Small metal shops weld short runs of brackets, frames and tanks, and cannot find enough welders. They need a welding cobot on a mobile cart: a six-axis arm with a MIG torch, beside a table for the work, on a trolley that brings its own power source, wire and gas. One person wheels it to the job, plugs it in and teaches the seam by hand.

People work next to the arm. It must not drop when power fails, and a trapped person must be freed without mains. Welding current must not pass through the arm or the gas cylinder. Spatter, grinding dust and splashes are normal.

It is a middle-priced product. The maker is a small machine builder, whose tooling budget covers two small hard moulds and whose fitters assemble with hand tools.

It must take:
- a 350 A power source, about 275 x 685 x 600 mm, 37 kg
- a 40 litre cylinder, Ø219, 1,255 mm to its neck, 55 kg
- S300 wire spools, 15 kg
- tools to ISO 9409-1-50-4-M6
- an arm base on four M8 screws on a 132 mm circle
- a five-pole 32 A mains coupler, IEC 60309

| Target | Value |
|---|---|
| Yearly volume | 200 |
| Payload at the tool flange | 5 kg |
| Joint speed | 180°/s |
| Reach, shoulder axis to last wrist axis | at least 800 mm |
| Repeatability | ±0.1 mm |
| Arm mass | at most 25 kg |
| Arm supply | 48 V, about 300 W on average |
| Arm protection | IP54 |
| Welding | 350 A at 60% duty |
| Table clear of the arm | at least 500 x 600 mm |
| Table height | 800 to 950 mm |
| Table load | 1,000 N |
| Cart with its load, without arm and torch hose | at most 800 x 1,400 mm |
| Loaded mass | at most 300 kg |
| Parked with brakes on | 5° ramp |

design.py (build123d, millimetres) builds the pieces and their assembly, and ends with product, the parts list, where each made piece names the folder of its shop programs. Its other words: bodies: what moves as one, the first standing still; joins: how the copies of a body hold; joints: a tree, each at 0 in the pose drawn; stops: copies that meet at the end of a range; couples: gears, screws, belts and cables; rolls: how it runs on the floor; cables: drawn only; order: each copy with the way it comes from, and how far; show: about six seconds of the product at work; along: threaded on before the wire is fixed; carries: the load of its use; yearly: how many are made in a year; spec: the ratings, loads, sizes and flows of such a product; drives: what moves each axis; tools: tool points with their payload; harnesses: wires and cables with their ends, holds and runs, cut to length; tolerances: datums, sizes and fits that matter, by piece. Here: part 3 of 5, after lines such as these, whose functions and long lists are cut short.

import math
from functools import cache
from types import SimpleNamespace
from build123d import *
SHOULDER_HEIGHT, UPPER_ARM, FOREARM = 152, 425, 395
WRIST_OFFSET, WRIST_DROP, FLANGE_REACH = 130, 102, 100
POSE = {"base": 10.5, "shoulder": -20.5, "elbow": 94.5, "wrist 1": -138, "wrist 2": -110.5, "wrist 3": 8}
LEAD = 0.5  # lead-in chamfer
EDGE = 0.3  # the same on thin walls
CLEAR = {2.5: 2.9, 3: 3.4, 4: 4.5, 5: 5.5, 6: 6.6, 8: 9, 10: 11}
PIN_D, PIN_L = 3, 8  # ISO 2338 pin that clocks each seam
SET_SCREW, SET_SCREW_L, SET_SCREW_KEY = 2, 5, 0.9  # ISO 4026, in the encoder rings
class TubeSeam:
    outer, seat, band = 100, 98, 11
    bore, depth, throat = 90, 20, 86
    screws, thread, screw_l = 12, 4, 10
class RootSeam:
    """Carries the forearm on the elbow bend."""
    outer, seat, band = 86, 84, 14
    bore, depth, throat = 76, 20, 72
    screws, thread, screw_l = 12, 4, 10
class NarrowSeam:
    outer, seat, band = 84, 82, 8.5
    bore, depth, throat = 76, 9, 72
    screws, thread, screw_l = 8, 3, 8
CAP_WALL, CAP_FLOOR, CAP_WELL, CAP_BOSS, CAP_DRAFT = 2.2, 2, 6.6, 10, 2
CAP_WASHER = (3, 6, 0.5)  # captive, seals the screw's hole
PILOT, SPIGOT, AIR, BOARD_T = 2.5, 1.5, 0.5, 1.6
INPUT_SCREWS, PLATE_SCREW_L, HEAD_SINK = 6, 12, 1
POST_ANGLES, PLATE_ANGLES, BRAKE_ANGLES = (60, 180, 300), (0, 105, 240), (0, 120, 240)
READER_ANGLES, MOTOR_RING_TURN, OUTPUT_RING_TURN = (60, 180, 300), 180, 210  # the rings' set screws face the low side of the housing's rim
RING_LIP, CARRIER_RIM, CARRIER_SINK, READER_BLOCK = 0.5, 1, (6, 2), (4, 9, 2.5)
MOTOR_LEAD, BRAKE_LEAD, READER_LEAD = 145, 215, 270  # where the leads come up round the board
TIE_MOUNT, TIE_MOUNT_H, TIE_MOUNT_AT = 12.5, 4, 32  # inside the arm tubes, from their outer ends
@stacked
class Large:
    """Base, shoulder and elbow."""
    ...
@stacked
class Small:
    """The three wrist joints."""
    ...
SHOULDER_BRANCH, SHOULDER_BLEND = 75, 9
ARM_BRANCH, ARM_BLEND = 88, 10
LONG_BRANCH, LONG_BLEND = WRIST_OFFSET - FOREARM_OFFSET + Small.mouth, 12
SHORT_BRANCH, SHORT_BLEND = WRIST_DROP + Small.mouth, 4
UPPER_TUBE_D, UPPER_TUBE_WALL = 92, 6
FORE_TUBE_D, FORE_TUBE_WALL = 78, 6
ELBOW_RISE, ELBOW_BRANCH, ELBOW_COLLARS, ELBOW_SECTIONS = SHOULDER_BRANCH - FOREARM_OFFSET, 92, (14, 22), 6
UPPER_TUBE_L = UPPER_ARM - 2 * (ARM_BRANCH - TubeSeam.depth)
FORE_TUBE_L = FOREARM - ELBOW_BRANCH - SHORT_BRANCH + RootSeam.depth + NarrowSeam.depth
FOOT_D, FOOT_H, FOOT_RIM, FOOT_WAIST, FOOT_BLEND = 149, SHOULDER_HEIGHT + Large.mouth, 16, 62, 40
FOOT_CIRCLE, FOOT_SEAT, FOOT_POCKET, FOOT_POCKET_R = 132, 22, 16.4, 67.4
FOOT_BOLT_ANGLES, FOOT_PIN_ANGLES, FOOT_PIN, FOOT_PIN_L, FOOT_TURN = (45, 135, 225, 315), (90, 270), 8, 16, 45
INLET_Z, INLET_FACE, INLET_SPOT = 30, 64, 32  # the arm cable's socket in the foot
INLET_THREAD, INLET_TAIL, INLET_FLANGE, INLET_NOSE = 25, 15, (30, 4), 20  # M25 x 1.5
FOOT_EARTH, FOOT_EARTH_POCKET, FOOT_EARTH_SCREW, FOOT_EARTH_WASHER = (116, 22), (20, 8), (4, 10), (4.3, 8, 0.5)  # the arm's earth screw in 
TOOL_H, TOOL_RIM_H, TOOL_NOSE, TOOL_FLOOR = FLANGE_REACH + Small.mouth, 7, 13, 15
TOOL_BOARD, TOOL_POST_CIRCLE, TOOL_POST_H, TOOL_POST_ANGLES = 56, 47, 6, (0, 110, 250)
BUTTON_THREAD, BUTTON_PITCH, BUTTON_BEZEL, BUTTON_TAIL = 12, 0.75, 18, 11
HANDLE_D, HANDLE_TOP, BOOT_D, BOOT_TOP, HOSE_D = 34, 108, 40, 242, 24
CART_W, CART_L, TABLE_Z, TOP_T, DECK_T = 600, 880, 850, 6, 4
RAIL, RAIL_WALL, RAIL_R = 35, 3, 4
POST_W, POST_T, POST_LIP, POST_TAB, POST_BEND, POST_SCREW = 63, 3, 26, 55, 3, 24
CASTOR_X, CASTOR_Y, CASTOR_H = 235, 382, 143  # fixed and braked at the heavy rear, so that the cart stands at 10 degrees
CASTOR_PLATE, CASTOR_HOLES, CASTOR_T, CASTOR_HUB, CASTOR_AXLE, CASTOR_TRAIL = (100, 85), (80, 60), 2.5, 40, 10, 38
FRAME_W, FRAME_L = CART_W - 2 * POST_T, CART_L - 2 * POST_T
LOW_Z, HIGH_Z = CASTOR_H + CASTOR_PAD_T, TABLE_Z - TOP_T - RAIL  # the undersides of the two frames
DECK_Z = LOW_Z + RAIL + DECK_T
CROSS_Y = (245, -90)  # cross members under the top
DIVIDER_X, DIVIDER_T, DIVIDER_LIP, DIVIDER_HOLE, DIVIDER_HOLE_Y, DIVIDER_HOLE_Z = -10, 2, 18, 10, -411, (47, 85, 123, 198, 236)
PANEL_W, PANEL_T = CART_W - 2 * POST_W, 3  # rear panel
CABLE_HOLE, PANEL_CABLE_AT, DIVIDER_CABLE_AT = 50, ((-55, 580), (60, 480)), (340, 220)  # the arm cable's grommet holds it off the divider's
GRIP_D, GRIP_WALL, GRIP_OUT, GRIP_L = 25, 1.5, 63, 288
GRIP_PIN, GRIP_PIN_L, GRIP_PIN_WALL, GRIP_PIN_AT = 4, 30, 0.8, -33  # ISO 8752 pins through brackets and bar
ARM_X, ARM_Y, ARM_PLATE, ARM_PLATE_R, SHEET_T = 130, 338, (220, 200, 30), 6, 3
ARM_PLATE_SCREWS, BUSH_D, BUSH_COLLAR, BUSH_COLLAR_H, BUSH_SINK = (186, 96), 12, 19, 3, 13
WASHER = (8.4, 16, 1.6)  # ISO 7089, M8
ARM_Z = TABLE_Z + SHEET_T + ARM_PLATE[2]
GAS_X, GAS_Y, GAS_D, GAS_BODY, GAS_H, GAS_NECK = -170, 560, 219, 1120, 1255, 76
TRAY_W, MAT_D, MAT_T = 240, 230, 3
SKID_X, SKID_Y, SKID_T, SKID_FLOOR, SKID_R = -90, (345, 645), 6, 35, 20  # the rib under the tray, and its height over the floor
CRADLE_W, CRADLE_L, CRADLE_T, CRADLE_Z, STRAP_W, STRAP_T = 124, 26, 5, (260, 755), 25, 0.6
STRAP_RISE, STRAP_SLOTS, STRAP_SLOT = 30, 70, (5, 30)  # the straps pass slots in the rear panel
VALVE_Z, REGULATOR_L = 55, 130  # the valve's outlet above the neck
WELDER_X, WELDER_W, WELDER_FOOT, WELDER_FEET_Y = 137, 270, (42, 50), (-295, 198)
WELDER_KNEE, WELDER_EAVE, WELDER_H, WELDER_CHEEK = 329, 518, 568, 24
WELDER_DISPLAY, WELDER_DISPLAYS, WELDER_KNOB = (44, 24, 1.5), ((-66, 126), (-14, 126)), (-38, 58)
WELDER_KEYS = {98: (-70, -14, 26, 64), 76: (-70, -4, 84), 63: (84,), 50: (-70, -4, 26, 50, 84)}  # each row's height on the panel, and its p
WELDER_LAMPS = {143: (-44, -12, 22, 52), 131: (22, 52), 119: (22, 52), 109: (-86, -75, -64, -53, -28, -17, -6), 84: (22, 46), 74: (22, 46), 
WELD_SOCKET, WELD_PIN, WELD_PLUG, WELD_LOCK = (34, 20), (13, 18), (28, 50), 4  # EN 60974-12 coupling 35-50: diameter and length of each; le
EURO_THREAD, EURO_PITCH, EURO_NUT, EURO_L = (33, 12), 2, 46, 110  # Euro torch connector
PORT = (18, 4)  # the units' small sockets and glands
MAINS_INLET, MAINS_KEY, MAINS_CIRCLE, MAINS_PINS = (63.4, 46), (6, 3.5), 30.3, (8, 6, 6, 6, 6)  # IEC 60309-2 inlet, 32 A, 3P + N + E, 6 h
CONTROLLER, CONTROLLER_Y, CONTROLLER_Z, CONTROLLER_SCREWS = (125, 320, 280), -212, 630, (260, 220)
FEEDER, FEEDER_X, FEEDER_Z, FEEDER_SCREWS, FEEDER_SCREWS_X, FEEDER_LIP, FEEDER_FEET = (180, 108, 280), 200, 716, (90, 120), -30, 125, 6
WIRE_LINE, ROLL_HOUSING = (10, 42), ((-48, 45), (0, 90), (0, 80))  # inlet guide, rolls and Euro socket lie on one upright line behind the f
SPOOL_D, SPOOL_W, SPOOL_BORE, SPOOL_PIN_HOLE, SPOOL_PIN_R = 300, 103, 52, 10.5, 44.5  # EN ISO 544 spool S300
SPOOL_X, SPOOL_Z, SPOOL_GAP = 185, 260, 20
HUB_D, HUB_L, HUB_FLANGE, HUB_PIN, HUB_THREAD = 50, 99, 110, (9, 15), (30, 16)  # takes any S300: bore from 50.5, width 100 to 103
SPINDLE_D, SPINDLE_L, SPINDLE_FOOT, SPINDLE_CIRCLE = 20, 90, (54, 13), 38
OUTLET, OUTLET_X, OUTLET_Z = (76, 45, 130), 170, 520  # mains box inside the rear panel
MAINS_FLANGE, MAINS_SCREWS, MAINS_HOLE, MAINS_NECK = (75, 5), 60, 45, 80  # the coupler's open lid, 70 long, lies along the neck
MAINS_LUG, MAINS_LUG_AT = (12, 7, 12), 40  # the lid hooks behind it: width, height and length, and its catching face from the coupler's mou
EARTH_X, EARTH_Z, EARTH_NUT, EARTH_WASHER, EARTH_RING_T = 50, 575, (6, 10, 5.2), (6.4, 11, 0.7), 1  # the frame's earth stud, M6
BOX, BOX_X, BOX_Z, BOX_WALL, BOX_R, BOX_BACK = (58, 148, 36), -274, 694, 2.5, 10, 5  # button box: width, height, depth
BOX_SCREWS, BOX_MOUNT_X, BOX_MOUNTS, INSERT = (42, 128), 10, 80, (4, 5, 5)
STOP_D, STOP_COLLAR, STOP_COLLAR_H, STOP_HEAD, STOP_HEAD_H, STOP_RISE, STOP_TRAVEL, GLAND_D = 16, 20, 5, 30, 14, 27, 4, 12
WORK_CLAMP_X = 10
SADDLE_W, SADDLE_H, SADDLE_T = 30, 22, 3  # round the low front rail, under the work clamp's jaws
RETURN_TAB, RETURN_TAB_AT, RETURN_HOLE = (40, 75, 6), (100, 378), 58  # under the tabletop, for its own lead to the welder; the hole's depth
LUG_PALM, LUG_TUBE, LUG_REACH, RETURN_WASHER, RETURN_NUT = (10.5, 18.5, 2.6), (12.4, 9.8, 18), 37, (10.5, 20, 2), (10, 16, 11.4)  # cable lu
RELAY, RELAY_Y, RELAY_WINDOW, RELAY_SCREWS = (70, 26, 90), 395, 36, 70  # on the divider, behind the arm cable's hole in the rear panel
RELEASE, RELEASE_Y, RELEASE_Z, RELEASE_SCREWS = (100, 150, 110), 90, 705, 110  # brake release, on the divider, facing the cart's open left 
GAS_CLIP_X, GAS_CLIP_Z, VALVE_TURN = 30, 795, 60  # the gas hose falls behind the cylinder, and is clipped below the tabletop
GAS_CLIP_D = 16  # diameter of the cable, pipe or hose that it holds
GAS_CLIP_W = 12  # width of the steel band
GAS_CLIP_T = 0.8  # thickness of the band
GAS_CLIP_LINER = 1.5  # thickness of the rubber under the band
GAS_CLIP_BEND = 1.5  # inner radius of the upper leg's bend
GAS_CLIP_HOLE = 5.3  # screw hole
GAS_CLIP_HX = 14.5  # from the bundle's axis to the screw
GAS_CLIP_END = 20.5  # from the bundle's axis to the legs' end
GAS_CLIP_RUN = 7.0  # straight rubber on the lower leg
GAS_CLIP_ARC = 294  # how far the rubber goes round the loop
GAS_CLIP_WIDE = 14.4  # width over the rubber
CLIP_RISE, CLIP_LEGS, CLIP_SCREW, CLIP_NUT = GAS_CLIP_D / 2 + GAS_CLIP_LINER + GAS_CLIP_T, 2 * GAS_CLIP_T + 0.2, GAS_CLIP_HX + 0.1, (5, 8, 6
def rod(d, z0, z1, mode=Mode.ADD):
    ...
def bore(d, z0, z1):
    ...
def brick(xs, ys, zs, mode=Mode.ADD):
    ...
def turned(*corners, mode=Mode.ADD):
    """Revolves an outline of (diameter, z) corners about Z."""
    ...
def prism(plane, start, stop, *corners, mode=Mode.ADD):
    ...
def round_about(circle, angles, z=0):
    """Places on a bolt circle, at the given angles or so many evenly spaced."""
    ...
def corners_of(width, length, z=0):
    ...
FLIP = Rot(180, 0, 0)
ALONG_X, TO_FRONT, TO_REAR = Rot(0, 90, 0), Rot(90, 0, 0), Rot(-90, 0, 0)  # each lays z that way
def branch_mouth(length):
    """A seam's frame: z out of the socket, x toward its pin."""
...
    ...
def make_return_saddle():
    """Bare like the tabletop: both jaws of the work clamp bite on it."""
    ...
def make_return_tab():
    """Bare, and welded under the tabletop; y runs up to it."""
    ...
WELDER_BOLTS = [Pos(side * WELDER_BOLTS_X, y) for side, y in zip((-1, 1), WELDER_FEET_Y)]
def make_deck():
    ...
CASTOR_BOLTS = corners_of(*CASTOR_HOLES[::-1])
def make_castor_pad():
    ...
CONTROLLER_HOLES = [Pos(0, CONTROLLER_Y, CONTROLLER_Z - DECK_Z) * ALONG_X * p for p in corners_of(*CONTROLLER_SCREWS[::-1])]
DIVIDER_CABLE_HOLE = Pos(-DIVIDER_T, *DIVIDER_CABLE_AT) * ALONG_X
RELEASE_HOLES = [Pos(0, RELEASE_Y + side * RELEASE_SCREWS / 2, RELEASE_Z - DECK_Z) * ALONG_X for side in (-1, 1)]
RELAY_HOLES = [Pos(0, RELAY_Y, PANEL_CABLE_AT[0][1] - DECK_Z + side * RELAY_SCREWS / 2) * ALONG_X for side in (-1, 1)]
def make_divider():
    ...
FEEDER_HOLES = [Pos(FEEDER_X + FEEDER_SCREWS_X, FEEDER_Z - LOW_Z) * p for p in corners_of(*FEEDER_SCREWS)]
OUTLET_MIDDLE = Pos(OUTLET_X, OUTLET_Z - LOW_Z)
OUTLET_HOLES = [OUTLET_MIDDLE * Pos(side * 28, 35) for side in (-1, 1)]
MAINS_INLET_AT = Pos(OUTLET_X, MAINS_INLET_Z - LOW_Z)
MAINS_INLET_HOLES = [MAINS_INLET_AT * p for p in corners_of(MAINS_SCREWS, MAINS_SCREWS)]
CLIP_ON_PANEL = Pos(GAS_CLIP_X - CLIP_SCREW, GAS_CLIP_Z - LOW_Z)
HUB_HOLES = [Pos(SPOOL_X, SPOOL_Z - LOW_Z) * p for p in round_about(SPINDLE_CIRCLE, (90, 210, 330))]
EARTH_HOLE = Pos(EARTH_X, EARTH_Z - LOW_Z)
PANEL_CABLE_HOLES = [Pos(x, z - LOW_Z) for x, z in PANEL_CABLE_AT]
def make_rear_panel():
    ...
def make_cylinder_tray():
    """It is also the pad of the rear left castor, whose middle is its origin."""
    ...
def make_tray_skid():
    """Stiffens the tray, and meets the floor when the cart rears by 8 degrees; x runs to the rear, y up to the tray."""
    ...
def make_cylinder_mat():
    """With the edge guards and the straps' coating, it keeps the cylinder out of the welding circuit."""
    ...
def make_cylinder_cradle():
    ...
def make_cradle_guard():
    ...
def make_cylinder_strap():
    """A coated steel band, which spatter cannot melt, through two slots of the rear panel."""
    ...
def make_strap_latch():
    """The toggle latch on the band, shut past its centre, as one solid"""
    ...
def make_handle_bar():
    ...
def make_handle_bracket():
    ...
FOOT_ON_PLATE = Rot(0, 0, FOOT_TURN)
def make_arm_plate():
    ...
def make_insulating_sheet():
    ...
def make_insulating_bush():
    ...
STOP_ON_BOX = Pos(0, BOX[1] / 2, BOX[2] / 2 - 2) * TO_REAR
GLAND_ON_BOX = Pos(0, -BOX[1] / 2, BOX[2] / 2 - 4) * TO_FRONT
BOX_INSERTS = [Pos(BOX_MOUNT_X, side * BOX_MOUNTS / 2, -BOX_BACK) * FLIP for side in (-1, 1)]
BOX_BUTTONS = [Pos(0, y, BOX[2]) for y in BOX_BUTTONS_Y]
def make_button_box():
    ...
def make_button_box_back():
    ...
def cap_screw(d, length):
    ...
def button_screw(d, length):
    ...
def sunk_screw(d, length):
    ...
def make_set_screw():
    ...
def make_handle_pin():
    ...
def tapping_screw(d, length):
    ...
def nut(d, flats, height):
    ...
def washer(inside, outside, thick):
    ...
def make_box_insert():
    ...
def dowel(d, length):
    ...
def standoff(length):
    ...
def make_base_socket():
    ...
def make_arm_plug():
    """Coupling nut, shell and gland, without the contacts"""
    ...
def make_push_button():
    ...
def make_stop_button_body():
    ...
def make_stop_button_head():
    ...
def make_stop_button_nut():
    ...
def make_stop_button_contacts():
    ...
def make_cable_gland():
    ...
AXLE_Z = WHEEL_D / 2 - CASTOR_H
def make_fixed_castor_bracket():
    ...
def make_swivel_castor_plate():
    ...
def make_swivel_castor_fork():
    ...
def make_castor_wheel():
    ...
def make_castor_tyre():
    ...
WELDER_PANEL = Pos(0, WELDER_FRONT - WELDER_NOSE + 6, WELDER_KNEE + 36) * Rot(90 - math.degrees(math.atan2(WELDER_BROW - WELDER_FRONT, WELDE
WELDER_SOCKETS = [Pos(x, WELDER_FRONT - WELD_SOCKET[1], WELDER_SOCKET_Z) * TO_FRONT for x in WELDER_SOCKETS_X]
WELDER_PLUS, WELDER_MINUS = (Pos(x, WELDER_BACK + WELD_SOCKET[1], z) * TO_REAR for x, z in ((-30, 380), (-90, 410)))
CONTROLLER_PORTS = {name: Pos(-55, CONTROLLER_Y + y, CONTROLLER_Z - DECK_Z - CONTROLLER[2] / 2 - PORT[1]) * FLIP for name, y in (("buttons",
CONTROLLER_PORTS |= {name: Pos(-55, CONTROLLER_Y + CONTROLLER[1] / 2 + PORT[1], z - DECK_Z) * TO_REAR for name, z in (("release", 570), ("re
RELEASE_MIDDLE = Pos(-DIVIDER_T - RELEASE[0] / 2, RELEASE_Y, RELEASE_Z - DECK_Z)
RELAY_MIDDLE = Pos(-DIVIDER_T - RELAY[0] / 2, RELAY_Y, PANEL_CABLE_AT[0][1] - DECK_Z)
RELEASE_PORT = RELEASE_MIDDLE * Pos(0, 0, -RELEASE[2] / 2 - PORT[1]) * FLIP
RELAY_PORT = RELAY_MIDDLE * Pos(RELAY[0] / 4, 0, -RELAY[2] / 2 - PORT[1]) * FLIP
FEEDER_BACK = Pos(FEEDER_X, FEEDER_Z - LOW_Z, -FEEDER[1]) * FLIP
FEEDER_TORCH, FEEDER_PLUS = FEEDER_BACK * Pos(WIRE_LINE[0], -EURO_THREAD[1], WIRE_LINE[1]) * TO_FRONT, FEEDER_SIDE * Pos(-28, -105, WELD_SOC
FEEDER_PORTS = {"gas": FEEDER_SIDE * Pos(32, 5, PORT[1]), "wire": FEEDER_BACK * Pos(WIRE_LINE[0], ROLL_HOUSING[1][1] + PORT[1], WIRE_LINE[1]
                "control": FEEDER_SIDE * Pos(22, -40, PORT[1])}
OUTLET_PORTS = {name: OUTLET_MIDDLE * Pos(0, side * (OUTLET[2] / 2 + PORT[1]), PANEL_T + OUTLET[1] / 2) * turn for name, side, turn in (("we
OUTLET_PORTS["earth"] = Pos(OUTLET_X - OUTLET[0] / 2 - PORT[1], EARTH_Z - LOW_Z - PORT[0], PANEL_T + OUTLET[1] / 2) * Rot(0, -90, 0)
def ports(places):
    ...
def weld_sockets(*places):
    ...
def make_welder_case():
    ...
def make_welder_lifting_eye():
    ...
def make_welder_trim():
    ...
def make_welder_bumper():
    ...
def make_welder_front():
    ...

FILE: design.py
def make_welder_panel():
    """With the displays' windows, keys, lamps and the setting knob."""
    width, height, thick = WELDER_DISPLAY
    with BuildPart() as part:
        brick((-100, 100), (32, 152), (0, 3))
        with Locations(*[(x, y, 3) for x, y in WELDER_DISPLAYS]):
            Box(width, height, 2 * thick, mode=Mode.SUBTRACT)
        with Locations(*[(x, y, 3) for y, row in WELDER_KEYS.items() for x in row]):
            Box(11, 11, 2)
        with Locations(*[(x, y) for y, row in WELDER_LAMPS.items() for x in row]):
            rod(4, 3, 4)
        with Locations(WELDER_KNOB):
            rod(22, 3, 16)
        with Locations(*[Pos(0, 92) * p for p in corners_of(188, 108)]):  # screw heads
            rod(6, 3, 4.5)
    return part.part


def make_welder_display():
    with BuildPart() as part:
        Box(*WELDER_DISPLAY, align=(Align.CENTER, Align.CENTER, Align.MAX))
    return part.part


def make_welder_ledge():
    with BuildPart() as part:
        brick((-104, 104), (12, 32), (0, 6))
    return part.part


def make_controller():
    """Its case only, in the divider's frame"""
    depth, length, height = CONTROLLER
    middle = Pos(-DIVIDER_T - depth / 2, CONTROLLER_Y, CONTROLLER_Z - DECK_Z)
    with BuildPart() as part:
        with Locations(middle):
            Box(depth, length, height)
        fillet(part.edges().filter_by(Axis.X), 6)
        with Locations(*[middle * Pos(-depth / 2, 0, 14 * k) for k in range(-6, 7)]):  # vents
            Box(6, length / 2, 5, mode=Mode.SUBTRACT)
        with Locations(*CONTROLLER_HOLES):
            bore(6, -DIVIDER_T, -14)
        ports(CONTROLLER_PORTS)
        with Locations(CONTROLLER_PORTS["arm"]):
            rod(INLET_FLANGE[0], 0, -PORT[1])
    return part.part

def make_wire_feeder():
    """Its case only, in the rear panel's frame"""
    width, depth, height = FEEDER
    left, right, low, high = FEEDER_X - width / 2, FEEDER_X + width / 2, FEEDER_Z - LOW_Z - height / 2, FEEDER_Z - LOW_Z + height / 2
    with BuildPart() as part:
        prism(Plane.YZ, left, right, (low, -FEEDER_FEET), (high - 10, -FEEDER_FEET), (high - 10, -depth, -6), (low, -depth, -6))
        prism(Plane.YZ, right - 24, right, (high - 16, -FEEDER_FEET), (high + 30, -FEEDER_FEET, -12), (high + 30, -65, -14), (high + 8, -85, -20), (high + 2, 25 - depth - FEEDER_LIP, -30),
              (high + 8, -depth - FEEDER_LIP), (high - 10, -depth - FEEDER_LIP, -6), (high - 10, -depth), (high - 16, -depth))  # hose hanger
        with Locations(*FEEDER_HOLES):
            rod(20, 0, -FEEDER_FEET)
            bore(6, 0, -12)
        with Locations(FEEDER_BACK):  # the drive rolls' housing
            brick(*ROLL_HOUSING)
        with Locations(FEEDER_TORCH):
            rod(EURO_THREAD[0], 0, -EURO_THREAD[1])
        ports(FEEDER_PORTS)
        weld_sockets(FEEDER_PLUS)
    return part.part


def make_mains_box():
    width, depth, height = OUTLET
    with BuildPart() as part:
        with Locations((OUTLET_X, OUTLET_Z - LOW_Z, PANEL_T + depth / 2)):
            Box(width, height, depth)
        fillet(part.edges().filter_by(Axis.Z), 6)
        with Locations((OUTLET_X, OUTLET_Z - LOW_Z + height / 5, PANEL_T + depth)):  # main switch
            rod(36, 0, 4)
            Box(8, 34, 28)
        with Locations(*[OUTLET_MIDDLE * Pos(18 * k, -height / 4, PANEL_T + depth) for k in (-1, 0, 1)]):  # fuse carriers
            Box(14, 30, 8)
        with Locations(*[OUTLET_MIDDLE * p for p in corners_of(width - 14, height - 14, PANEL_T + depth)]):  # the cover's screw heads
            rod(7, 0, 2)
        with Locations(*OUTLET_HOLES):
            bore(6, PANEL_T, 15)
        with Locations(*MAINS_INLET_HOLES):
            bore(5, PANEL_T, 15)
        with Locations(OUTLET_MIDDLE * Pos(0, -5, PANEL_T + depth)):  # resets the earth current trip
            rod(10, 0, 4)
        ports(OUTLET_PORTS)
    return part.part


def make_mains_inlet():
    """Straight flanged inlet; z runs out from the rear panel, and y up. Its terminals reach through the panel to the mains box."""
    (d, depth), (key, rise), (flange, thick), (width, height, length) = MAINS_INLET, MAINS_KEY, MAINS_FLANGE, MAINS_LUG
    end, catch = MAINS_NECK + depth, MAINS_NECK - MAINS_LUG_AT
    with BuildPart() as part:
        slab(flange, flange, thick, 6)
        turned((0, -PANEL_T), (MAINS_HOLE - 1, -PANEL_T, LEAD), (MAINS_HOLE - 1, 0), (d + 3, 0), (d + 3, MAINS_NECK), (d, MAINS_NECK), (d, end, 1), (d - 8, end), (d - 8, MAINS_NECK), (0, MAINS_NECK))
        brick((-key / 2, key / 2), (1 - d / 2, -d / 2 - rise), (MAINS_NECK, end))
        prism(Plane.YZ, -width / 2, width / 2, (d / 2, catch), (d / 2 + height, catch), (d / 2 + height, catch + 2), (d / 2, catch + length))
        for pin, place in zip(MAINS_PINS, round_about(MAINS_CIRCLE, range(-90, 270, 72))):  # earth first, beside the key
            with Locations(place):
                rod(pin, MAINS_NECK, end - 1)
        with Locations(*corners_of(MAINS_SCREWS, MAINS_SCREWS)):
            bore(CLEAR[5], 0, thick)
    return part.part


def make_brake_release():
    """Its case, in the divider's frame, with the axis selector and the hold-to-run button in its collar"""
    depth, length, height = RELEASE
    with BuildPart() as part:
        with Locations(RELEASE_MIDDLE):
            Box(depth, length, height)
        fillet(part.edges().filter_by(Axis.X), 6)
        selector, button = (RELEASE_MIDDLE * Pos(-depth / 2, side * length / 5, 0) * Rot(0, -90, 0) for side in (1, -1))
        with Locations(selector, button):
            rod(30, 0, 8)
        with Locations(selector):
            brick((-14, 14), (-3, 3), (8, 22))
        with Locations(button):
            bore(24, 2, 8)
            rod(22, 2, 6)
        with Locations(*RELEASE_HOLES):
            bore(6, -DIVIDER_T, -14)
        ports({"lead": RELEASE_PORT})
    return part.part


def make_stray_current_relay():
    """Its case, in the divider's frame; the arm cable passes its window, plug and all"""
    depth, thick, height = RELAY
    with BuildPart() as part:
        with Locations(RELAY_MIDDLE):
            Box(depth, thick, height)
        with Locations(RELAY_MIDDLE * TO_REAR):
            bore(RELAY_WINDOW, -thick, thick)
        fillet(part.edges().filter_by(GeomType.CIRCLE) + part.edges().filter_by(Axis.Y).group_by(Axis.X)[0], 4)
        with Locations(*RELAY_HOLES):
            bore(4, -DIVIDER_T, -DIVIDER_T - 8)
        ports({"lead": RELAY_PORT})
    return part.part


def make_return_lug():
    """The palm lies on z = 0, and the cable leaves along x; the barrel is drawn full, with the strands crimped in it."""
    (hole, palm, thick), (tube, inside, barrel) = LUG_PALM, LUG_TUBE
    with BuildPart() as part:
        rod(palm, 0, thick)
        brick((0, palm / 2), (-palm / 2, palm / 2), (0, thick))
        prism(Plane.XZ, -inside / 2, inside / 2, (palm / 2, 0), (LUG_REACH - barrel + 1, 0), (LUG_REACH - barrel + 1, inside), (palm / 2 + 2, thick), (palm / 2, thick))
        with Locations(Pos(LUG_REACH, 0, tube / 2 + EDGE) * ALONG_X):
            rod(tube, 0, -barrel)
        bore(hole, 0, thick)
    return part.part


def make_gas_clip_band():
    r, b = GAS_CLIP_D / 2 + GAS_CLIP_LINER + GAS_CLIP_T / 2, GAS_CLIP_BEND + GAS_CLIP_T / 2  # to the middle of the band: the loop, the upper leg's bend
    zl, zu = r + GAS_CLIP_T / 2, 1.5 * GAS_CLIP_T + 0.2
    fall = math.asin((zl - zu - b) / (r + b))
    xb = (r + b) * math.cos(fall)
    deg = math.degrees(fall)
    with BuildPart() as band:
        with BuildLine(Plane.XZ) as path:
            Line((GAS_CLIP_END, GAS_CLIP_T / 2), (0, GAS_CLIP_T / 2))
            CenterArc((0, zl), r, -90, -270 - deg)
            CenterArc((xb, zu + b), b, 180 - deg, 90 + deg)
            Line((xb, zu), (GAS_CLIP_END, zu))
        with BuildSketch(Plane(origin=(GAS_CLIP_END, 0, GAS_CLIP_T / 2), x_dir=(0, 1, 0), z_dir=(-1, 0, 0))):
            Rectangle(GAS_CLIP_W, GAS_CLIP_T)
        sweep(path=path.line)
        with Locations((GAS_CLIP_HX, 0)):
            Cylinder(GAS_CLIP_HOLE / 2, 10, mode=Mode.SUBTRACT)
        fillet(band.edges().filter_by(Axis.Z).group_by(Axis.X)[-1], 0.4 * GAS_CLIP_W)  # the legs' rounded ends
    return band.part


def make_gas_clip_liner():
    r = GAS_CLIP_D / 2 + GAS_CLIP_LINER  # the band's inside
    zl = r + GAS_CLIP_T
    with BuildPart() as liner:
        with BuildSketch(Plane.YZ) as channel:  # a channel that grips the band's edges
            with Locations((0, (GAS_CLIP_T + GAS_CLIP_LINER - 0.8) / 2)):
                Rectangle(GAS_CLIP_WIDE, GAS_CLIP_T + GAS_CLIP_LINER + 0.8)
            with Locations((0, GAS_CLIP_T / 2)):
                Rectangle(GAS_CLIP_W + 0.1, GAS_CLIP_T + 0.1, mode=Mode.SUBTRACT)
            with Locations((0, -0.5)):
                Rectangle(GAS_CLIP_W - 4, 1.2, mode=Mode.SUBTRACT)
        extrude(amount=GAS_CLIP_RUN)
        revolve(channel.sketch, axis=Axis((0, 0, zl), (0, 1, 0)), revolution_arc=GAS_CLIP_ARC)
        split(bisect_by=Plane.XY)  # the screw presses the lips flat on the face below
    return liner.part


def make_weld_plug():
    (pin, pin_l), (grip, length) = WELD_PIN, WELD_PLUG
    with BuildPart() as part:
        turned((0, -pin_l), (pin, -pin_l, 1), (pin, 0), (grip, 0, -2), (grip, length / 2), (grip - 10, length), (0, length))  # without its lug
    return part.part


def make_torch_connector():
    thread, depth = EURO_THREAD
    with BuildPart() as part:
        turned((0, 0), (thread, 0), (thread, 1 - depth), (EURO_NUT, 1 - depth, 1), (EURO_NUT, depth, 1), (BOOT_D, depth), (HOSE_D + 6, EURO_L, -2), (0, EURO_L))
    return part.part


SPINDLE_HOLES = round_about(SPINDLE_CIRCLE, (30, 150, 270))


def make_spool_spindle():
    """z runs out from the rear panel."""
    (foot, foot_h), head = SPINDLE_FOOT, HUB_THREAD[0] - 3
    with BuildPart() as part:
        turned((0, 0), (foot, 0), (foot, foot_h), (SPINDLE_D, foot_h), (SPINDLE_D, SPINDLE_L), (head, SPINDLE_L), (head, SPINDLE_L + 12, 1), (0, SPINDLE_L + 12))
        with Locations(*SPINDLE_HOLES):
            bore(6, 0, foot_h - 2)
    return part.part


def make_spool_hub():
    """It turns with the spool, which its pin drives."""
    low, end, inside = SPINDLE_FOOT[1], SPOOL_GAP + HUB_L, SPINDLE_D + 0.2
    with BuildPart() as part:
        turned((inside, low), (HUB_FLANGE, low, 2), (HUB_FLANGE, SPOOL_GAP), (HUB_D, SPOOL_GAP), (HUB_D, end, 2), (HUB_THREAD[0], end), (HUB_THREAD[0], SPINDLE_L), (inside, SPINDLE_L))
        with Locations((SPOOL_PIN_R, 0, SPOOL_GAP)):
            rod(HUB_PIN[0], 0, HUB_PIN[1])
    return part.part


def make_spool_hub_cap():
    """It clamps the spool against the hub's flange."""
    (thread, length), end = HUB_THREAD, SPOOL_GAP + SPOOL_W
    with BuildPart() as part:
        turned((0, end - length), (thread, end - length, 1), (thread, end), (72, end), (72, end + 14, -4), (0, end + 14))
    return part.part


def make_wire_spool():
    with BuildPart() as part:
        turned((SPOOL_BORE, 0), (SPOOL_D, 0, -3), (SPOOL_D, 9), (SPOOL_D - 30, 9), (SPOOL_D - 30, SPOOL_W - 9), (SPOOL_D, SPOOL_W - 9), (SPOOL_D, SPOOL_W, -3), (SPOOL_BORE, SPOOL_W))
        with BuildSketch(Plane.XY, Plane.XY.offset(SPOOL_W - 5)):  # fields between the ribs of both flanges
            Circle(SPOOL_D / 2 - 14)
            Circle(SPOOL_BORE, mode=Mode.SUBTRACT)
            with PolarLocations(SPOOL_D / 4, 8):
                Rectangle(SPOOL_D / 2, 8, mode=Mode.SUBTRACT)
        extrude(amount=5, mode=Mode.SUBTRACT)
        with Locations((SPOOL_PIN_R, 0)):
            bore(SPOOL_PIN_HOLE, 0, SPOOL_W)
    return part.part


def make_gas_cylinder():
    with BuildPart() as part:
        with BuildSketch(Plane.XZ):
            with BuildLine():
                Polyline((GAS_NECK / 2, GAS_H - 12), (GAS_NECK / 2, GAS_H), (0, GAS_H), (0, 0), (GAS_D / 2, 0), (GAS_D / 2, GAS_BODY))
                TangentArc((GAS_D / 2, GAS_BODY), (GAS_NECK / 2, GAS_H - 12), tangent=(0, 1))
            make_face()
        revolve(axis=Axis.Z)
    return part.part


def make_cylinder_valve():
    with BuildPart() as part:
        turned((0, 0), (GAS_NECK + 14, 0), (GAS_NECK + 14, 22, -10), (34, 26), (34, 76), (14, 76), (14, 84), (64, 84, -4), (64, 98, -4), (0, 98))
        with Locations(Pos(0, 0, VALVE_Z) * ALONG_X):
            rod(22, 0, 36)
    return part.part


def make_gas_regulator():
    """Union nut, body, gauge and hose tail; z runs out from the valve."""
    with BuildPart() as part:
        turned((22, 22), (32, 22, 1), (32, 46, 1), (16, 46), (16, REGULATOR_L - 35), (48, REGULATOR_L - 35, -4), (48, REGULATOR_L + 20, -8), (0, REGULATOR_L + 20), (0, 36), (22, 36))
        with Locations(Pos(0, 0, REGULATOR_L) * ALONG_X):
            rod(14, -40, 45)
        with Locations(Pos(-55, 0, REGULATOR_L) * TO_FRONT):
            rod(50, -12, 12)
    return part.part


def make_work_clamp():
    """Sprung pliers that bite the return saddle from below; y and z from the middle of the rail's underside. Jaws and spring as one solid"""
    bite = RAIL / 2 + SADDLE_T
    tip, wide = bite - 0.2, bite + 2
    with BuildPart() as part:
        prism(Plane.YZ, -13, 13, (tip, 16), (wide + 4, 16), (wide + 8, -8), (18, -46), (16, -128), (-4, -128), (-6, -70), (-36, -100), (-46, -84), (-16, -42), (-wide - 8, -8), (-wide - 4, 16),
              (-tip, 16), (-tip, 10), (-wide, -3), (0, -22), (wide, -3), (tip, 10))
        brick((-11.5, 11.5), (-50, 50), (-126.5, 14.5), Mode.SUBTRACT)
        with Locations(Pos(0, 0, -46) * ALONG_X):  # the spring's coil
            rod(22, -16, 16)
            bore(18, -16, 16)
    return part.part


def make_work_clamp_grip():
    with BuildPart() as part:
        brick((-28, 28), (-12, 24), (-146, -128))
        fillet(part.edges(), 7)
    return part.part


# ================================================================ the arm's frames
def output_of(mouth, j):
    """The frame of the joint whose output flange sits in that socket."""
    return mouth * Pos(0, 0, -j.mouth)


def hung_on(output, branch):
    """The frame of the wrist housing whose branch sits on that output flange."""
    return output * Pos(0, 0, Small.mouth) * branch_mouth(branch).inverse()


FOOT = Pos(ARM_X, ARM_Y, ARM_Z) * FOOT_ON_PLATE
OUT_1 = output_of(FOOT * Pos(0, 0, FOOT_H), Large)
HOUSING_1 = OUT_1 * Rot(0, 0, POSE["base"] - FOOT_TURN)
OUT_2 = output_of(HOUSING_1 * branch_mouth(SHOULDER_BRANCH), Large)
HOUSING_2 = OUT_2 * Rot(0, 0, POSE["shoulder"])
HOUSING_3 = HOUSING_2 * Pos(UPPER_ARM, 0, 0) * Rot(0, 0, 180)
OUT_3 = HOUSING_3 * Rot(0, 0, 180 + POSE["elbow"])
ELBOW = OUT_3 * Pos(0, 0, Large.mouth - ELBOW_RISE)
HOUSING_4 = ELBOW * Pos(FOREARM, 0, 0) * Rot(0, 180, 0)
OUT_4 = HOUSING_4 * Rot(0, 0, POSE["wrist 1"])
HOUSING_5 = hung_on(OUT_4, LONG_BRANCH)
OUT_5 = HOUSING_5 * Rot(0, 0, POSE["wrist 2"])
HOUSING_6 = hung_on(OUT_5, SHORT_BRANCH)
OUT_6 = HOUSING_6 * Rot(0, 0, POSE["wrist 3"])
TOOL = OUT_6 * Pos(0, 0, -FLANGE_REACH)
TORCH = TOOL * CLAMP_ON_FLANGE

LINKS = ["cart", "shoulder", "upper arm", "forearm", "wrist 1", "wrist 2", "tool"]
MODULES = [  # number: among the modules of its size; link and out_link: the links that its housing and its output belong to
    SimpleNamespace(axis="base", size=Large, number=1, case="Shoulder housing-1", frame=HOUSING_1, out=OUT_1, link="shoulder", out_link="cart"),
    SimpleNamespace(axis="shoulder", size=Large, number=2, case="Arm housing-1", frame=HOUSING_2, out=OUT_2, link="upper arm", out_link="shoulder"),
    SimpleNamespace(axis="elbow", size=Large, number=3, case="Arm housing-2", frame=HOUSING_3, out=OUT_3, link="upper arm", out_link="forearm"),
    SimpleNamespace(axis="wrist 1", size=Small, number=1, case="Short wrist housing-1", frame=HOUSING_4, out=OUT_4, link="forearm", out_link="wrist 1"),
    SimpleNamespace(axis="wrist 2", size=Small, number=2, case="Long wrist housing-1", frame=HOUSING_5, out=OUT_5, link="wrist 1", out_link="wrist 2"),
    SimpleNamespace(axis="wrist 3", size=Small, number=3, case="Short wrist housing-2", frame=HOUSING_6, out=OUT_6, link="wrist 2", out_link="tool"),
]
UPPER_MOUTHS = [frame * branch_mouth(ARM_BRANCH) for frame in (HOUSING_2, HOUSING_3)]
FORE_MOUTHS = [ELBOW * ELBOW_MOUTHS[1], HOUSING_4 * branch_mouth(SHORT_BRANCH)]
UPPER_TUBE = UPPER_MOUTHS[0] * Pos(0, 0, -TubeSeam.depth)
FORE_TUBE = FORE_MOUTHS[0] * Pos(0, 0, -RootSeam.depth)
HOSE_STRAP = UPPER_TUBE * Pos(0, 0, STRAP_AT) * Rot(0, 0, STRAP_TURN)
HOSE_GUIDE = FORE_TUBE * Pos(0, 0, GUIDE_AT) * Rot(0, 0, GUIDE_TURN)
UPPER_EYE = HOSE_STRAP * Pos(UPPER_TUBE_D / 2 + STRAP_EYE, 0, 0)
FORE_EYE = HOSE_GUIDE * Pos(FORE_TUBE_D / 2 + GUIDE_EYE, 0, 0)
LOOP_EYE = UPPER_EYE * LOOP_CROSSING
EYES = {"Upper arm": UPPER_EYE, "Forearm": FORE_EYE}
EYE_SCREW_PLACES = [eye * p for eye in (UPPER_EYE, FORE_EYE, LOOP_EYE) for p in EYE_SCREW_AT]
TIE_MOUNTS = [tube * Pos(d / 2 - wall, 0, length - TIE_MOUNT_AT) * Rot(0, -90, 0) * Rot(0, 0, 90)
              for tube, d, wall, length in ((UPPER_TUBE, UPPER_TUBE_D, UPPER_TUBE_WALL, UPPER_TUBE_L), (FORE_TUBE, FORE_TUBE_D, FORE_TUBE_WALL, FORE_TUBE_L))]
INLET = FOOT * Pos(INLET_FACE, 0, INLET_Z) * ALONG_X
FOOT_EARTH_RING = FOOT * FOOT_EARTH_SEAT * Pos(0, 0, FOOT_EARTH_WASHER[2])
TOOL_BOARD_Z = TOOL_FLOOR + TOOL_POST_H

# ---------------------------------------------------------------- the cart's frames
CORNERS = [Pos(x * CART_W / 2, y * CART_L / 2) * Rot(0, 0, 90 * k) for k, (x, y) in enumerate(((-1, -1), (1, -1), (1, 1), (-1, 1)))]
RAIL_X, RAIL_Y = (FRAME_W - RAIL) / 2, (FRAME_L - RAIL) / 2
HANDLE_RAIL = Pos(0, -RAIL_Y, HIGH_Z + RAIL / 2)
DIVIDER = Pos(DIVIDER_X, 0, DECK_Z)
PANEL = Pos(0, CART_L / 2, LOW_Z) * TO_FRONT
CASTOR_PADS = [Pos(x * CASTOR_X, y * CASTOR_Y, CASTOR_H) for x, y in ((-1, -1), (1, -1), (1, 1))]
TRAY = Pos(-CASTOR_X, CASTOR_Y, CASTOR_H)
SWIVEL_CASTORS = [Pos(side * CASTOR_X, -CASTOR_Y, CASTOR_H) * Rot(0, 0, -90) for side in (-1, 1)]
FIXED_CASTORS = [Pos(side * CASTOR_X, CASTOR_Y, CASTOR_H) * Rot(0, 0, -90 * side) for side in (-1, 1)]  # pedals outward
FRONT_WHEELS = [p * Pos(-CASTOR_TRAIL, 0, AXLE_Z) * TO_FRONT for p in SWIVEL_CASTORS]
REAR_WHEELS = [p * Pos(0, 0, AXLE_Z) * TO_FRONT for p in FIXED_CASTORS]
EARTH_RING = PANEL * EARTH_HOLE * Pos(0, 0, PANEL_T + EARTH_WASHER[2] + EARTH_NUT[2])
EARTH_WASHERS = [PANEL * EARTH_HOLE * Pos(0, 0, PANEL_T), EARTH_RING * Pos(0, 0, EARTH_RING_T)]
PLATE_SCREWS = [Pos(ARM_X, ARM_Y) * p for p in corners_of(*ARM_PLATE_SCREWS)]
WELDER = Pos(WELDER_X, 0, DECK_Z)
WELDER_SIDES = [WELDER * Pos(side * (WELDER_W - WELDER_CHEEK) / 2, 0, 0) for side in (-1, 1)]
SPOOL = Pos(SPOOL_X, CART_L / 2, SPOOL_Z) * TO_REAR
GAS = Pos(GAS_X, GAS_Y, LOW_Z + MAT_T)
STRAPS = [Pos(GAS_X, GAS_Y, z + STRAP_RISE) for z in CRADLE_Z]
VALVE = GAS * Pos(0, 0, GAS_H) * Rot(0, 0, VALVE_TURN)
REGULATOR = VALVE * Pos(0, 0, VALVE_Z) * ALONG_X
WELD_PLUGS = [WELDER * WELDER_SOCKETS[1], WELDER * WELDER_PLUS, PANEL * FEEDER_PLUS, WELDER * WELDER_MINUS]
RETURN = Pos(*RETURN_TAB_AT, TABLE_Z - TOP_T) * Rot(0, 0, 90) * TO_FRONT
RETURN_LUG = RETURN * Pos(0, -RETURN_HOLE) * Rot(0, 0, -90) * FLIP
GAS_CLIP = Pos(GAS_CLIP_X, CART_L / 2, GAS_CLIP_Z) * TO_REAR * Rot(0, 0, 180)
BUTTON_BOX = Pos(BOX_X, -CART_L / 2 - BOX_BACK, BOX_Z) * TO_FRONT
INSIDE_BOX = Pos(0, 0, -BOX_WALL) * FLIP
WORK_CLAMP = Pos(WORK_CLAMP_X, -RAIL_Y, LOW_Z)


def copies(piece, places):
    return [place * piece for place in places]


def in_housings(j, piece, places=(Pos(),)):
    """Copies at these places in every module of that size."""
    return copies(piece, [m.frame * p for m in MODULES if m.size is j for p in places])


def on_outputs(j, piece, places=(Pos(),)):
    return copies(piece, [m.out * p for m in MODULES if m.size is j for p in places])


def from_below(places):
    return [p * FLIP for p in places]


if __name__ == "__main__":
    pin, m3x6, m6x12 = dowel(PIN_D, PIN_L), button_screw(3, 6), button_screw(6, 12)
    assembly = Compound(children=[
        *copies(make_side_rail(), [Pos(side * RAIL_X, 0, z + RAIL / 2) * Rot(0, 0, 90) for z in (LOW_Z, HIGH_Z) for side in (-1, 1)]),  # Side rail
        *copies(make_cross_rail(), [Pos(0, y, z + RAIL / 2) for z, ys in ((LOW_Z, (-RAIL_Y, RAIL_Y)), (HIGH_Z, (RAIL_Y, *CROSS_Y))) for y in ys]),  # Cross rail
        HANDLE_RAIL * make_handle_rail(),  # Handle rail-1
        *copies(make_corner_block(), [corner * Pos(0, 0, z) for z in (LOW_Z, HIGH_Z) for corner in CORNERS]),  # Corner block
        CORNERS[0] * Pos(0, 0, LOW_Z) * make_button_post(),  # Button post-1
        *copies(make_post(), [corner * Pos(0, 0, LOW_Z) for corner in CORNERS[1:]]),  # Post
        *copies(button_screw(8, 12), [corner * Pos(0, 0, z) * hole * Pos(0, 0, POST_T) for corner in CORNERS for hole in BLOCK_HOLES for z in (LOW_Z, HIGH_Z)]),  # Post screw
        Pos(0, 0, TABLE_Z - TOP_T) * make_tabletop(),  # Tabletop-1
        Pos(0, 0, DECK_Z - DECK_T) * make_deck(),  # Deck-1
        WORK_CLAMP * Pos(0, 0, -SADDLE_T) * make_return_saddle(),  # Return saddle-1
        RETURN * make_return_tab(),  # Return tab-1
        RETURN_LUG * make_return_lug(),  # Return lug-1
        RETURN_LUG * Pos(0, 0, LUG_PALM[2]) * washer(*RETURN_WASHER),  # Return washer-1
        RETURN_LUG * Pos(0, 0, -RETURN_TAB[2]) * FLIP * cap_screw(10, 25),  # Return screw-1
        RETURN_LUG * Pos(0, 0, LUG_PALM[2] + RETURN_WASHER[2]) * nut(*RETURN_NUT),  # Return nut-1
        DIVIDER * make_divider(),  # Divider-1
        PANEL * make_rear_panel(),  # Rear panel-1
        *copies(make_castor_pad(), CASTOR_PADS),  # Castor pad
        TRAY * make_cylinder_tray(),  # Cylinder tray-1
        Pos(SKID_X, SKID_Y[0], CASTOR_H) * Plane.YZ.location * make_tray_skid(),  # Tray skid-1
        Pos(GAS_X, GAS_Y, LOW_Z) * make_cylinder_mat(),  # Cylinder mat-1
        *copies(make_cylinder_cradle(), [Pos(GAS_X, CART_L / 2, z) for z in CRADLE_Z]),  # Cylinder cradle
        *copies(make_cradle_guard(), [Pos(GAS_X, GAS_Y, z) for z in CRADLE_Z]),  # Cradle guard
        *copies(make_fixed_castor_bracket(), FIXED_CASTORS),  # Fixed castor bracket
        *copies(make_castor_wheel(), REAR_WHEELS),  # Fixed castor wheel
        *copies(make_castor_tyre(), REAR_WHEELS),  # Fixed castor tyre
        *copies(make_swivel_castor_plate(), SWIVEL_CASTORS),  # Swivel castor plate
        *copies(make_swivel_castor_fork(), SWIVEL_CASTORS),  # Swivel castor fork
        *copies(make_castor_wheel(), FRONT_WHEELS),  # Swivel castor wheel
        *copies(make_castor_tyre(), FRONT_WHEELS),  # Swivel castor tyre
        *copies(button_screw(8, 12), [pad * p * Pos(0, 0, -CASTOR_T) * FLIP for pad in (*CASTOR_PADS, TRAY) for p in CASTOR_BOLTS]),  # Castor screw
        HANDLE_RAIL * Pos(0, -RAIL / 2 - GRIP_OUT, 0) * make_handle_bar(),  # Handle bar-1
        *copies(make_handle_bracket(), [HANDLE_RAIL * end for end in GRIP_ENDS]),  # Handle bracket
        *copies(make_handle_pin(), [HANDLE_RAIL * end * Pos(GRIP_PIN_AT, -GRIP_OUT, GRIP_PIN_L / 2) for end in GRIP_ENDS]),  # Handle pin
        *copies(m6x12, [HANDLE_RAIL * end * hole * Pos(0, 0, -RAIL_WALL) * FLIP for end in GRIP_ENDS for hole in GRIP_HOLES]),  # Handle screw
        Pos(ARM_X, ARM_Y, TABLE_Z) * make_insulating_sheet(),  # Insulating sheet-1
        Pos(ARM_X, ARM_Y, TABLE_Z + SHEET_T) * make_arm_plate(),  # Arm plate-1
        *copies(make_insulating_bush(), [p * Pos(0, 0, ARM_Z - BUSH_SINK) for p in PLATE_SCREWS]),  # Insulating bush
        *copies(washer(*WASHER), [p * Pos(0, 0, ARM_Z - BUSH_SINK + BUSH_COLLAR_H) for p in PLATE_SCREWS]),  # Arm plate washer

        *copies(cap_screw(8, 40), [p * Pos(0, 0, ARM_Z - BUSH_SINK + BUSH_COLLAR_H + WASHER[2]) for p in PLATE_SCREWS]),  # Arm plate screw
        *copies(nut(8, 13, 6.8), [p * Pos(0, 0, TABLE_Z - TOP_T) * FLIP for p in PLATE_SCREWS]),  # Arm plate nut
        WELDER * make_welder_case(),  # Welder case-1
        WELDER * make_welder_lifting_eye(),  # Welder lifting eye-1
        *copies(make_welder_trim(), WELDER_SIDES),  # Welder trim
        *copies(make_welder_bumper(), WELDER_SIDES),  # Welder bumper
        WELDER * make_welder_front(),  # Welder front-1
        WELDER * WELDER_PANEL * make_welder_panel(),  # Welder panel-1
        *copies(make_welder_display(), [WELDER * WELDER_PANEL * Pos(x, y, 3) for x, y in WELDER_DISPLAYS]),  # Welder display
        WELDER * WELDER_PANEL * make_welder_ledge(),  # Welder ledge-1
        *copies(m6x12, [WELDER * p * Pos(0, 0, -DECK_T) * FLIP for p in WELDER_BOLTS]),  # Welder screw
        DIVIDER * make_controller(),  # Controller-1
        DIVIDER * make_brake_release(),  # Brake release-1
        *copies(m6x12, [DIVIDER * p for p in CONTROLLER_HOLES + RELEASE_HOLES]),  # Controller screw
        DIVIDER * make_stray_current_relay(),  # Stray current relay-1
        *copies(button_screw(4, 8), [DIVIDER * p for p in RELAY_HOLES]),  # Relay screw
        PANEL * make_wire_feeder(),  # Wire feeder-1
        PANEL * make_mains_box(),  # Mains box-1
        PANEL * MAINS_INLET_AT * Rot(0, 180, 0) * make_mains_inlet(),  # Mains inlet-1
        *copies(button_screw(5, 16), from_below([PANEL * p * Pos(0, 0, -MAINS_FLANGE[1]) for p in MAINS_INLET_HOLES])),  # Mains inlet screw
        PANEL * EARTH_HOLE * FLIP * button_screw(6, 20),  # Earth stud-1
        *copies(washer(*EARTH_WASHER), EARTH_WASHERS),  # Earth washer
        *copies(nut(*EARTH_NUT), [p * Pos(0, 0, EARTH_WASHER[2]) for p in EARTH_WASHERS]),  # Earth nut
        *copies(make_weld_plug(), WELD_PLUGS),  # Weld plug
        PANEL * FEEDER_TORCH * make_torch_connector(),  # Torch connector-1
        SPOOL * make_spool_spindle(),  # Spool spindle-1
        SPOOL * make_spool_hub(),  # Spool hub-1
        SPOOL * make_spool_hub_cap(),  # Spool hub cap-1
        SPOOL * Pos(0, 0, SPOOL_GAP) * make_wire_spool(),  # Wire spool-1
        *copies(m6x12, [PANEL * p * Pos(0, 0, PANEL_T) for p in FEEDER_HOLES + HUB_HOLES] + from_below([PANEL * p for p in OUTLET_HOLES])),  # Panel screw
        *copies(grommet(CABLE_HOLE, CABLE_HOLE - 6, PANEL_T, 3), [PANEL * p for p in PANEL_CABLE_HOLES]),  # Panel grommet
        DIVIDER * DIVIDER_CABLE_HOLE * grommet(CABLE_HOLE, CABLE_HOLE - 6, DIVIDER_T, 3),  # Divider grommet-1
        GAS * make_gas_cylinder(),  # Gas cylinder-1
        *copies(make_cylinder_strap(), STRAPS),  # Cylinder strap
        *copies(make_strap_latch(), STRAPS),  # Cylinder strap latch
        VALVE * make_cylinder_valve(),  # Cylinder valve-1
        REGULATOR * make_gas_regulator(),  # Gas regulator-1
        GAS_CLIP * make_gas_clip_band(),  # Gas clip band-1
        GAS_CLIP * make_gas_clip_liner(),  # Gas clip liner-1
        PANEL * CLIP_ON_PANEL * Pos(0, 0, -CLIP_LEGS) * FLIP * cap_screw(5, 12),  # Gas clip screw-1
        PANEL * CLIP_ON_PANEL * Pos(0, 0, PANEL_T) * nut(*CLIP_NUT),  # Gas clip nut-1
        WORK_CLAMP * make_work_clamp(),  # Work clamp-1
        WORK_CLAMP * make_work_clamp_grip(),  # Work clamp grip-1
        BUTTON_BOX * make_button_box(),  # Button box-1
        BUTTON_BOX * make_button_box_back(),  # Button box back-1
        *copies(make_box_insert(), [BUTTON_BOX * p for p in BOX_INSERTS]),  # Box insert
        *copies(button_screw(4, 8), [BUTTON_BOX * p * Pos(0, 0, POST_T) for p in BOX_INSERTS]),  # Box mounting screw
        *copies(make_push_button(), [BUTTON_BOX * p for p in BOX_BUTTONS]),  # Push button
        BUTTON_BOX * STOP_ON_BOX * make_stop_button_body(),  # Emergency stop body-1
        BUTTON_BOX * STOP_ON_BOX * make_stop_button_head(),  # Emergency stop head-1
        BUTTON_BOX * GLAND_ON_BOX * make_cable_gland(),  # Cable gland-1
        *copies(nut(BUTTON_THREAD, 14, 2), [BUTTON_BOX * p * INSIDE_BOX for p in BOX_BUTTONS]),  # Push button nut
        BUTTON_BOX * STOP_ON_BOX * Pos(0, 0, 2 - BOX_WALL) * make_stop_button_nut(),  # Emergency stop nut-1
        BUTTON_BOX * STOP_ON_BOX * make_stop_button_contacts(),  # Emergency stop contacts-1
        BUTTON_BOX * GLAND_ON_BOX * INSIDE_BOX * nut(GLAND_D, 15, 3),  # Cable gland nut-1
        *copies(tapping_screw(2.9, 9.5), from_below([BUTTON_BOX * p for p in corners_of(*BOX_SCREWS, -2)])),  # Box screw
        FOOT * make_foot(),  # Foot-1
        *copies(cap_screw(8, 35), [FOOT * p for p in round_about(FOOT_CIRCLE, FOOT_BOLT_ANGLES, FOOT_SEAT)]),  # Foot screw
        *copies(dowel(FOOT_PIN, FOOT_PIN_L), [FOOT * p for p in round_about(FOOT_CIRCLE, FOOT_PIN_ANGLES, -FOOT_PIN_L / 2)]),  # Foot dowel
        INLET * make_base_socket(),  # Base socket-1
        INLET * Pos(0, 0, INLET_NOSE) * make_arm_plug(),  # Arm plug-1
        FOOT * FOOT_EARTH_SEAT * washer(*FOOT_EARTH_WASHER),  # Foot earth washer-1
        FOOT_EARTH_RING * Pos(0, 0, EARTH_RING_T) * button_screw(*FOOT_EARTH_SCREW),  # Foot earth screw-1
        HOUSING_1 * make_shoulder_housing(),  # Shoulder housing-1
        *copies(make_arm_housing(), [HOUSING_2, HOUSING_3]),  # Arm housing
        UPPER_TUBE * make_upper_arm_tube(),  # Upper arm tube-1
        *copies(pin, [seam_pin(TubeSeam, mouth) for mouth in UPPER_MOUTHS]),  # Upper arm pin
        *copies(sunk_screw(TubeSeam.thread, TubeSeam.screw_l), [p for mouth in UPPER_MOUTHS for p in seam_screws(TubeSeam, mouth)]),  # Upper arm screw
        *copies(make_tube_seam_band(), UPPER_MOUTHS),  # Upper arm band
        TIE_MOUNTS[0] * tie_mount(UPPER_TUBE_D - 2 * UPPER_TUBE_WALL),  # Upper arm tie mount-1
        TIE_MOUNTS[1] * tie_mount(FORE_TUBE_D - 2 * FORE_TUBE_WALL),  # Forearm tie mount-1
        HOSE_STRAP * hose_strap(UPPER_TUBE_D),  # Upper arm hose strap-1
        UPPER_EYE * make_upper_arm_hose_eye(),  # Upper arm hose eye-1
        UPPER_EYE * make_upper_arm_hose_loop_eye(),  # Upper arm hose loop eye-1
        LOOP_EYE * make_hose_eye_lid(),  # Upper arm hose eye lid-1
        HOSE_GUIDE * hose_strap(FORE_TUBE_D),  # Forearm hose strap-1
        FORE_EYE * make_forearm_hose_eye(),  # Forearm hose eye-1
        FORE_EYE * make_hose_eye_lid(),  # Forearm hose eye lid-1
        *copies(make_box_insert(), EYE_SCREW_PLACES),  # Hose eye insert
        *copies(button_screw(4, EYE_SCREW_L), [p * Pos(0, 0, EYE_LID_EAR) for p in EYE_SCREW_PLACES]),  # Hose eye screw
        ELBOW * make_elbow_bend(),  # Elbow bend-1
        FORE_TUBE * make_forearm_tube(),  # Forearm tube-1
        *copies(pin, [seam_pin(seam, mouth) for seam, mouth in zip((RootSeam, NarrowSeam), FORE_MOUTHS)]),  # Forearm pin
        *copies(sunk_screw(RootSeam.thread, RootSeam.screw_l), seam_screws(RootSeam, FORE_MOUTHS[0])),  # Forearm root screw
        FORE_MOUTHS[0] * make_root_seam_band(),  # Forearm root band-1
        *copies(sunk_screw(NarrowSeam.thread, NarrowSeam.screw_l), seam_screws(NarrowSeam, FORE_MOUTHS[1])),  # Forearm screw
        FORE_MOUTHS[1] * make_narrow_seam_band(),  # Forearm band-1
        *copies(make_short_wrist_housing(), [HOUSING_4, HOUSING_6]),  # Short wrist housing
        HOUSING_5 * make_long_wrist_housing(),  # Long wrist housing-1
        *in_housings(Large, make_large_cap()),  # Large cap
        *in_housings(Large, make_large_gasket(), [split_plane(Large).location]),  # Large gasket
        *in_housings(Large, washer(*CAP_WASHER), round_about(Large.post_circle, POST_ANGLES, Large.post_top + CAP_FLOOR)),  # Large cap washer
        *in_housings(Large, m3x6, round_about(Large.post_circle, POST_ANGLES, Large.post_top + CAP_FLOOR + CAP_WASHER[2])),  # Large cap screw
        *in_housings(Large, stator(Large)),  # Large stator
        *in_housings(Large, windings(Large)),  # Large windings
        *in_housings(Large, rotor(Large)),  # Large rotor
        *in_housings(Large, make_large_rotor_shaft()),  # Large rotor shaft
        *in_housings(Large, cap_screw(Large.in_thread, Large.in_screw_l), round_about(Large.in_circle, INPUT_SCREWS, Large.input_end + Large.hub_h)),  # Large rotor screw
        *in_housings(Large, reducer_housing(Large)),  # Large reducer housing
        *in_housings(Large, wave_generator(Large)),  # Large wave generator
        *on_outputs(Large, reducer_output(Large)),  # Large reducer output
        *in_housings(Large, cap_screw(Large.thread, Large.screw_l), from_below(round_about(Large.gear_circle, Large.screws, Large.seat - Large.gear_flange_h))),  # Large reducer screw
        *on_outputs(Large, make_large_output_flange()),  # Large output flange
        *on_outputs(Large, cap_screw(Large.thread, Large.out_screw_l), from_below(round_about(Large.out_circle, Large.screws, Large.flange_end + HEAD_SINK))),  # Large output screw
        *on_outputs(Large, make_large_cable_tube()),  # Large cable tube
        *on_outputs(Large, cable_bush(Large)),  # Large cable bush
        *on_outputs(Large, bearing_ring(Large.tube_bearing, outer=False), [Pos(0, 0, Large.tube_bearing_z)]),  # Large tube bearing inner ring
        *in_housings(Large, bearing_ring(Large.tube_bearing, outer=True), [Pos(0, 0, Large.tube_bearing_z)]),  # Large tube bearing outer ring
        *in_housings(Large, bearing_ring(Large.bearing, outer=False), [Pos(0, 0, Large.bearing_z)]),  # Large rotor bearing inner ring
        *in_housings(Large, bearing_ring(Large.bearing, outer=True), [Pos(0, 0, Large.bearing_z)]),  # Large rotor bearing outer ring
        *in_housings(Large, make_large_bearing_plate()),  # Large bearing plate
        *in_housings(Large, lead_bush(Large), round_about(2 * Large.lead_r, [MOTOR_LEAD])),  # Large lead bush
        *in_housings(Large, cap_screw(3, PLATE_SCREW_L), round_about(Large.plate_circle, PLATE_ANGLES, Large.plate_top)),  # Large plate screw
        *in_housings(Large, brake_body(Large)),  # Large brake
        *in_housings(Large, brake_disc(Large)),  # Large brake disc
        *in_housings(Large, make_large_encoder_carrier()),  # Large encoder carrier
        *in_housings(Large, button_screw(3, Large.brake_screw_l), round_about(Large.brake_circle, BRAKE_ANGLES, Large.reader_z - CARRIER_SINK[1])),  # Large brake screw
        *in_housings(Large, motor_ring(Large)),  # Large motor encoder ring
        *in_housings(Large, make_set_screw(), [motor_ring_screw(Large) * Pos(0, 0, SET_SCREW_L)]),  # Large motor ring screw
        *in_housings(Large, output_ring(Large)),  # Large output encoder ring
        *in_housings(Large, make_set_screw(), [output_ring_screw(Large) * Pos(0, 0, SET_SCREW_L)]),  # Large output ring screw
        *in_housings(Large, encoder_reader(Large)),  # Large encoder reader
        *in_housings(Large, button_screw(3, Large.reader_screw_l), round_about(Large.brake_circle, READER_ANGLES, Large.reader_z + Large.reader_h)),  # Large reader screw
        *in_housings(Large, standoff(Large.posts[0]), round_about(Large.post_circle, POST_ANGLES, Large.plate_top)),  # Large board standoff
        *in_housings(Large, make_large_drive_board(), [Pos(0, 0, Large.board_z)]),  # Large drive board
        *in_housings(Large, board_grommet(Large), [Pos(0, 0, Large.board_z)]),  # Large grommet
        *in_housings(Large, standoff(Large.posts[1]), round_about(Large.post_circle, POST_ANGLES, Large.board_z + BOARD_T)),  # Large cap standoff
        *on_outputs(Large, make_large_slide_ring()),  # Large slide ring
        *on_outputs(Large, pin, [seam_pin(Large.seam, Pos(0, 0, Large.mouth))]),  # Large seam pin
        *on_outputs(Large, sunk_screw(Large.seam.thread, Large.seam.screw_l), seam_screws(Large.seam, Pos(0, 0, Large.mouth))),  # Large seam screw
        *on_outputs(Large, make_wide_seam_band(), [Pos(0, 0, Large.mouth)]),  # Large seam band
        *in_housings(Small, make_small_cap()),  # Small cap
        *in_housings(Small, make_small_gasket(), [split_plane(Small).location]),  # Small gasket
        *in_housings(Small, washer(*CAP_WASHER), round_about(Small.post_circle, POST_ANGLES, Small.post_top + CAP_FLOOR)),  # Small cap washer
        *in_housings(Small, m3x6, round_about(Small.post_circle, POST_ANGLES, Small.post_top + CAP_FLOOR + CAP_WASHER[2])),  # Small cap screw
        *in_housings(Small, stator(Small)),  # Small stator
        *in_housings(Small, windings(Small)),  # Small windings
        *in_housings(Small, rotor(Small)),  # Small rotor
        *in_housings(Small, make_small_rotor_shaft()),  # Small rotor shaft
        *in_housings(Small, cap_screw(Small.in_thread, Small.in_screw_l), round_about(Small.in_circle, INPUT_SCREWS, Small.input_end + Small.hub_h)),  # Small rotor screw
        *in_housings(Small, reducer_housing(Small)),  # Small reducer housing
        *in_housings(Small, wave_generator(Small)),  # Small wave generator
        *on_outputs(Small, reducer_output(Small)),  # Small reducer output
        *in_housings(Small, cap_screw(Small.thread, Small.screw_l), from_below(round_about(Small.gear_circle, Small.screws, Small.seat - Small.gear_flange_h))),  # Small reducer screw
        *on_outputs(Small, make_small_output_flange()),  # Small output flange
        *on_outputs(Small, cap_screw(Small.thread, Small.out_screw_l), from_below(round_about(Small.out_circle, Small.screws, Small.flange_end + HEAD_SINK))),  # Small output screw
        *on_outputs(Small, make_small_cable_tube()),  # Small cable tube
        *on_outputs(Small, cable_bush(Small)),  # Small cable bush
        *on_outputs(Small, bearing_ring(Small.tube_bearing, outer=False), [Pos(0, 0, Small.tube_bearing_z)]),  # Small tube bearing inner ring
        *in_housings(Small, bearing_ring(Small.tube_bearing, outer=True), [Pos(0, 0, Small.tube_bearing_z)]),  # Small tube bearing outer ring
        *in_housings(Small, bearing_ring(Small.bearing, outer=False), [Pos(0, 0, Small.bearing_z)]),  # Small rotor bearing inner ring
        *in_housings(Small, bearing_ring(Small.bearing, outer=True), [Pos(0, 0, Small.bearing_z)]),  # Small rotor bearing outer ring
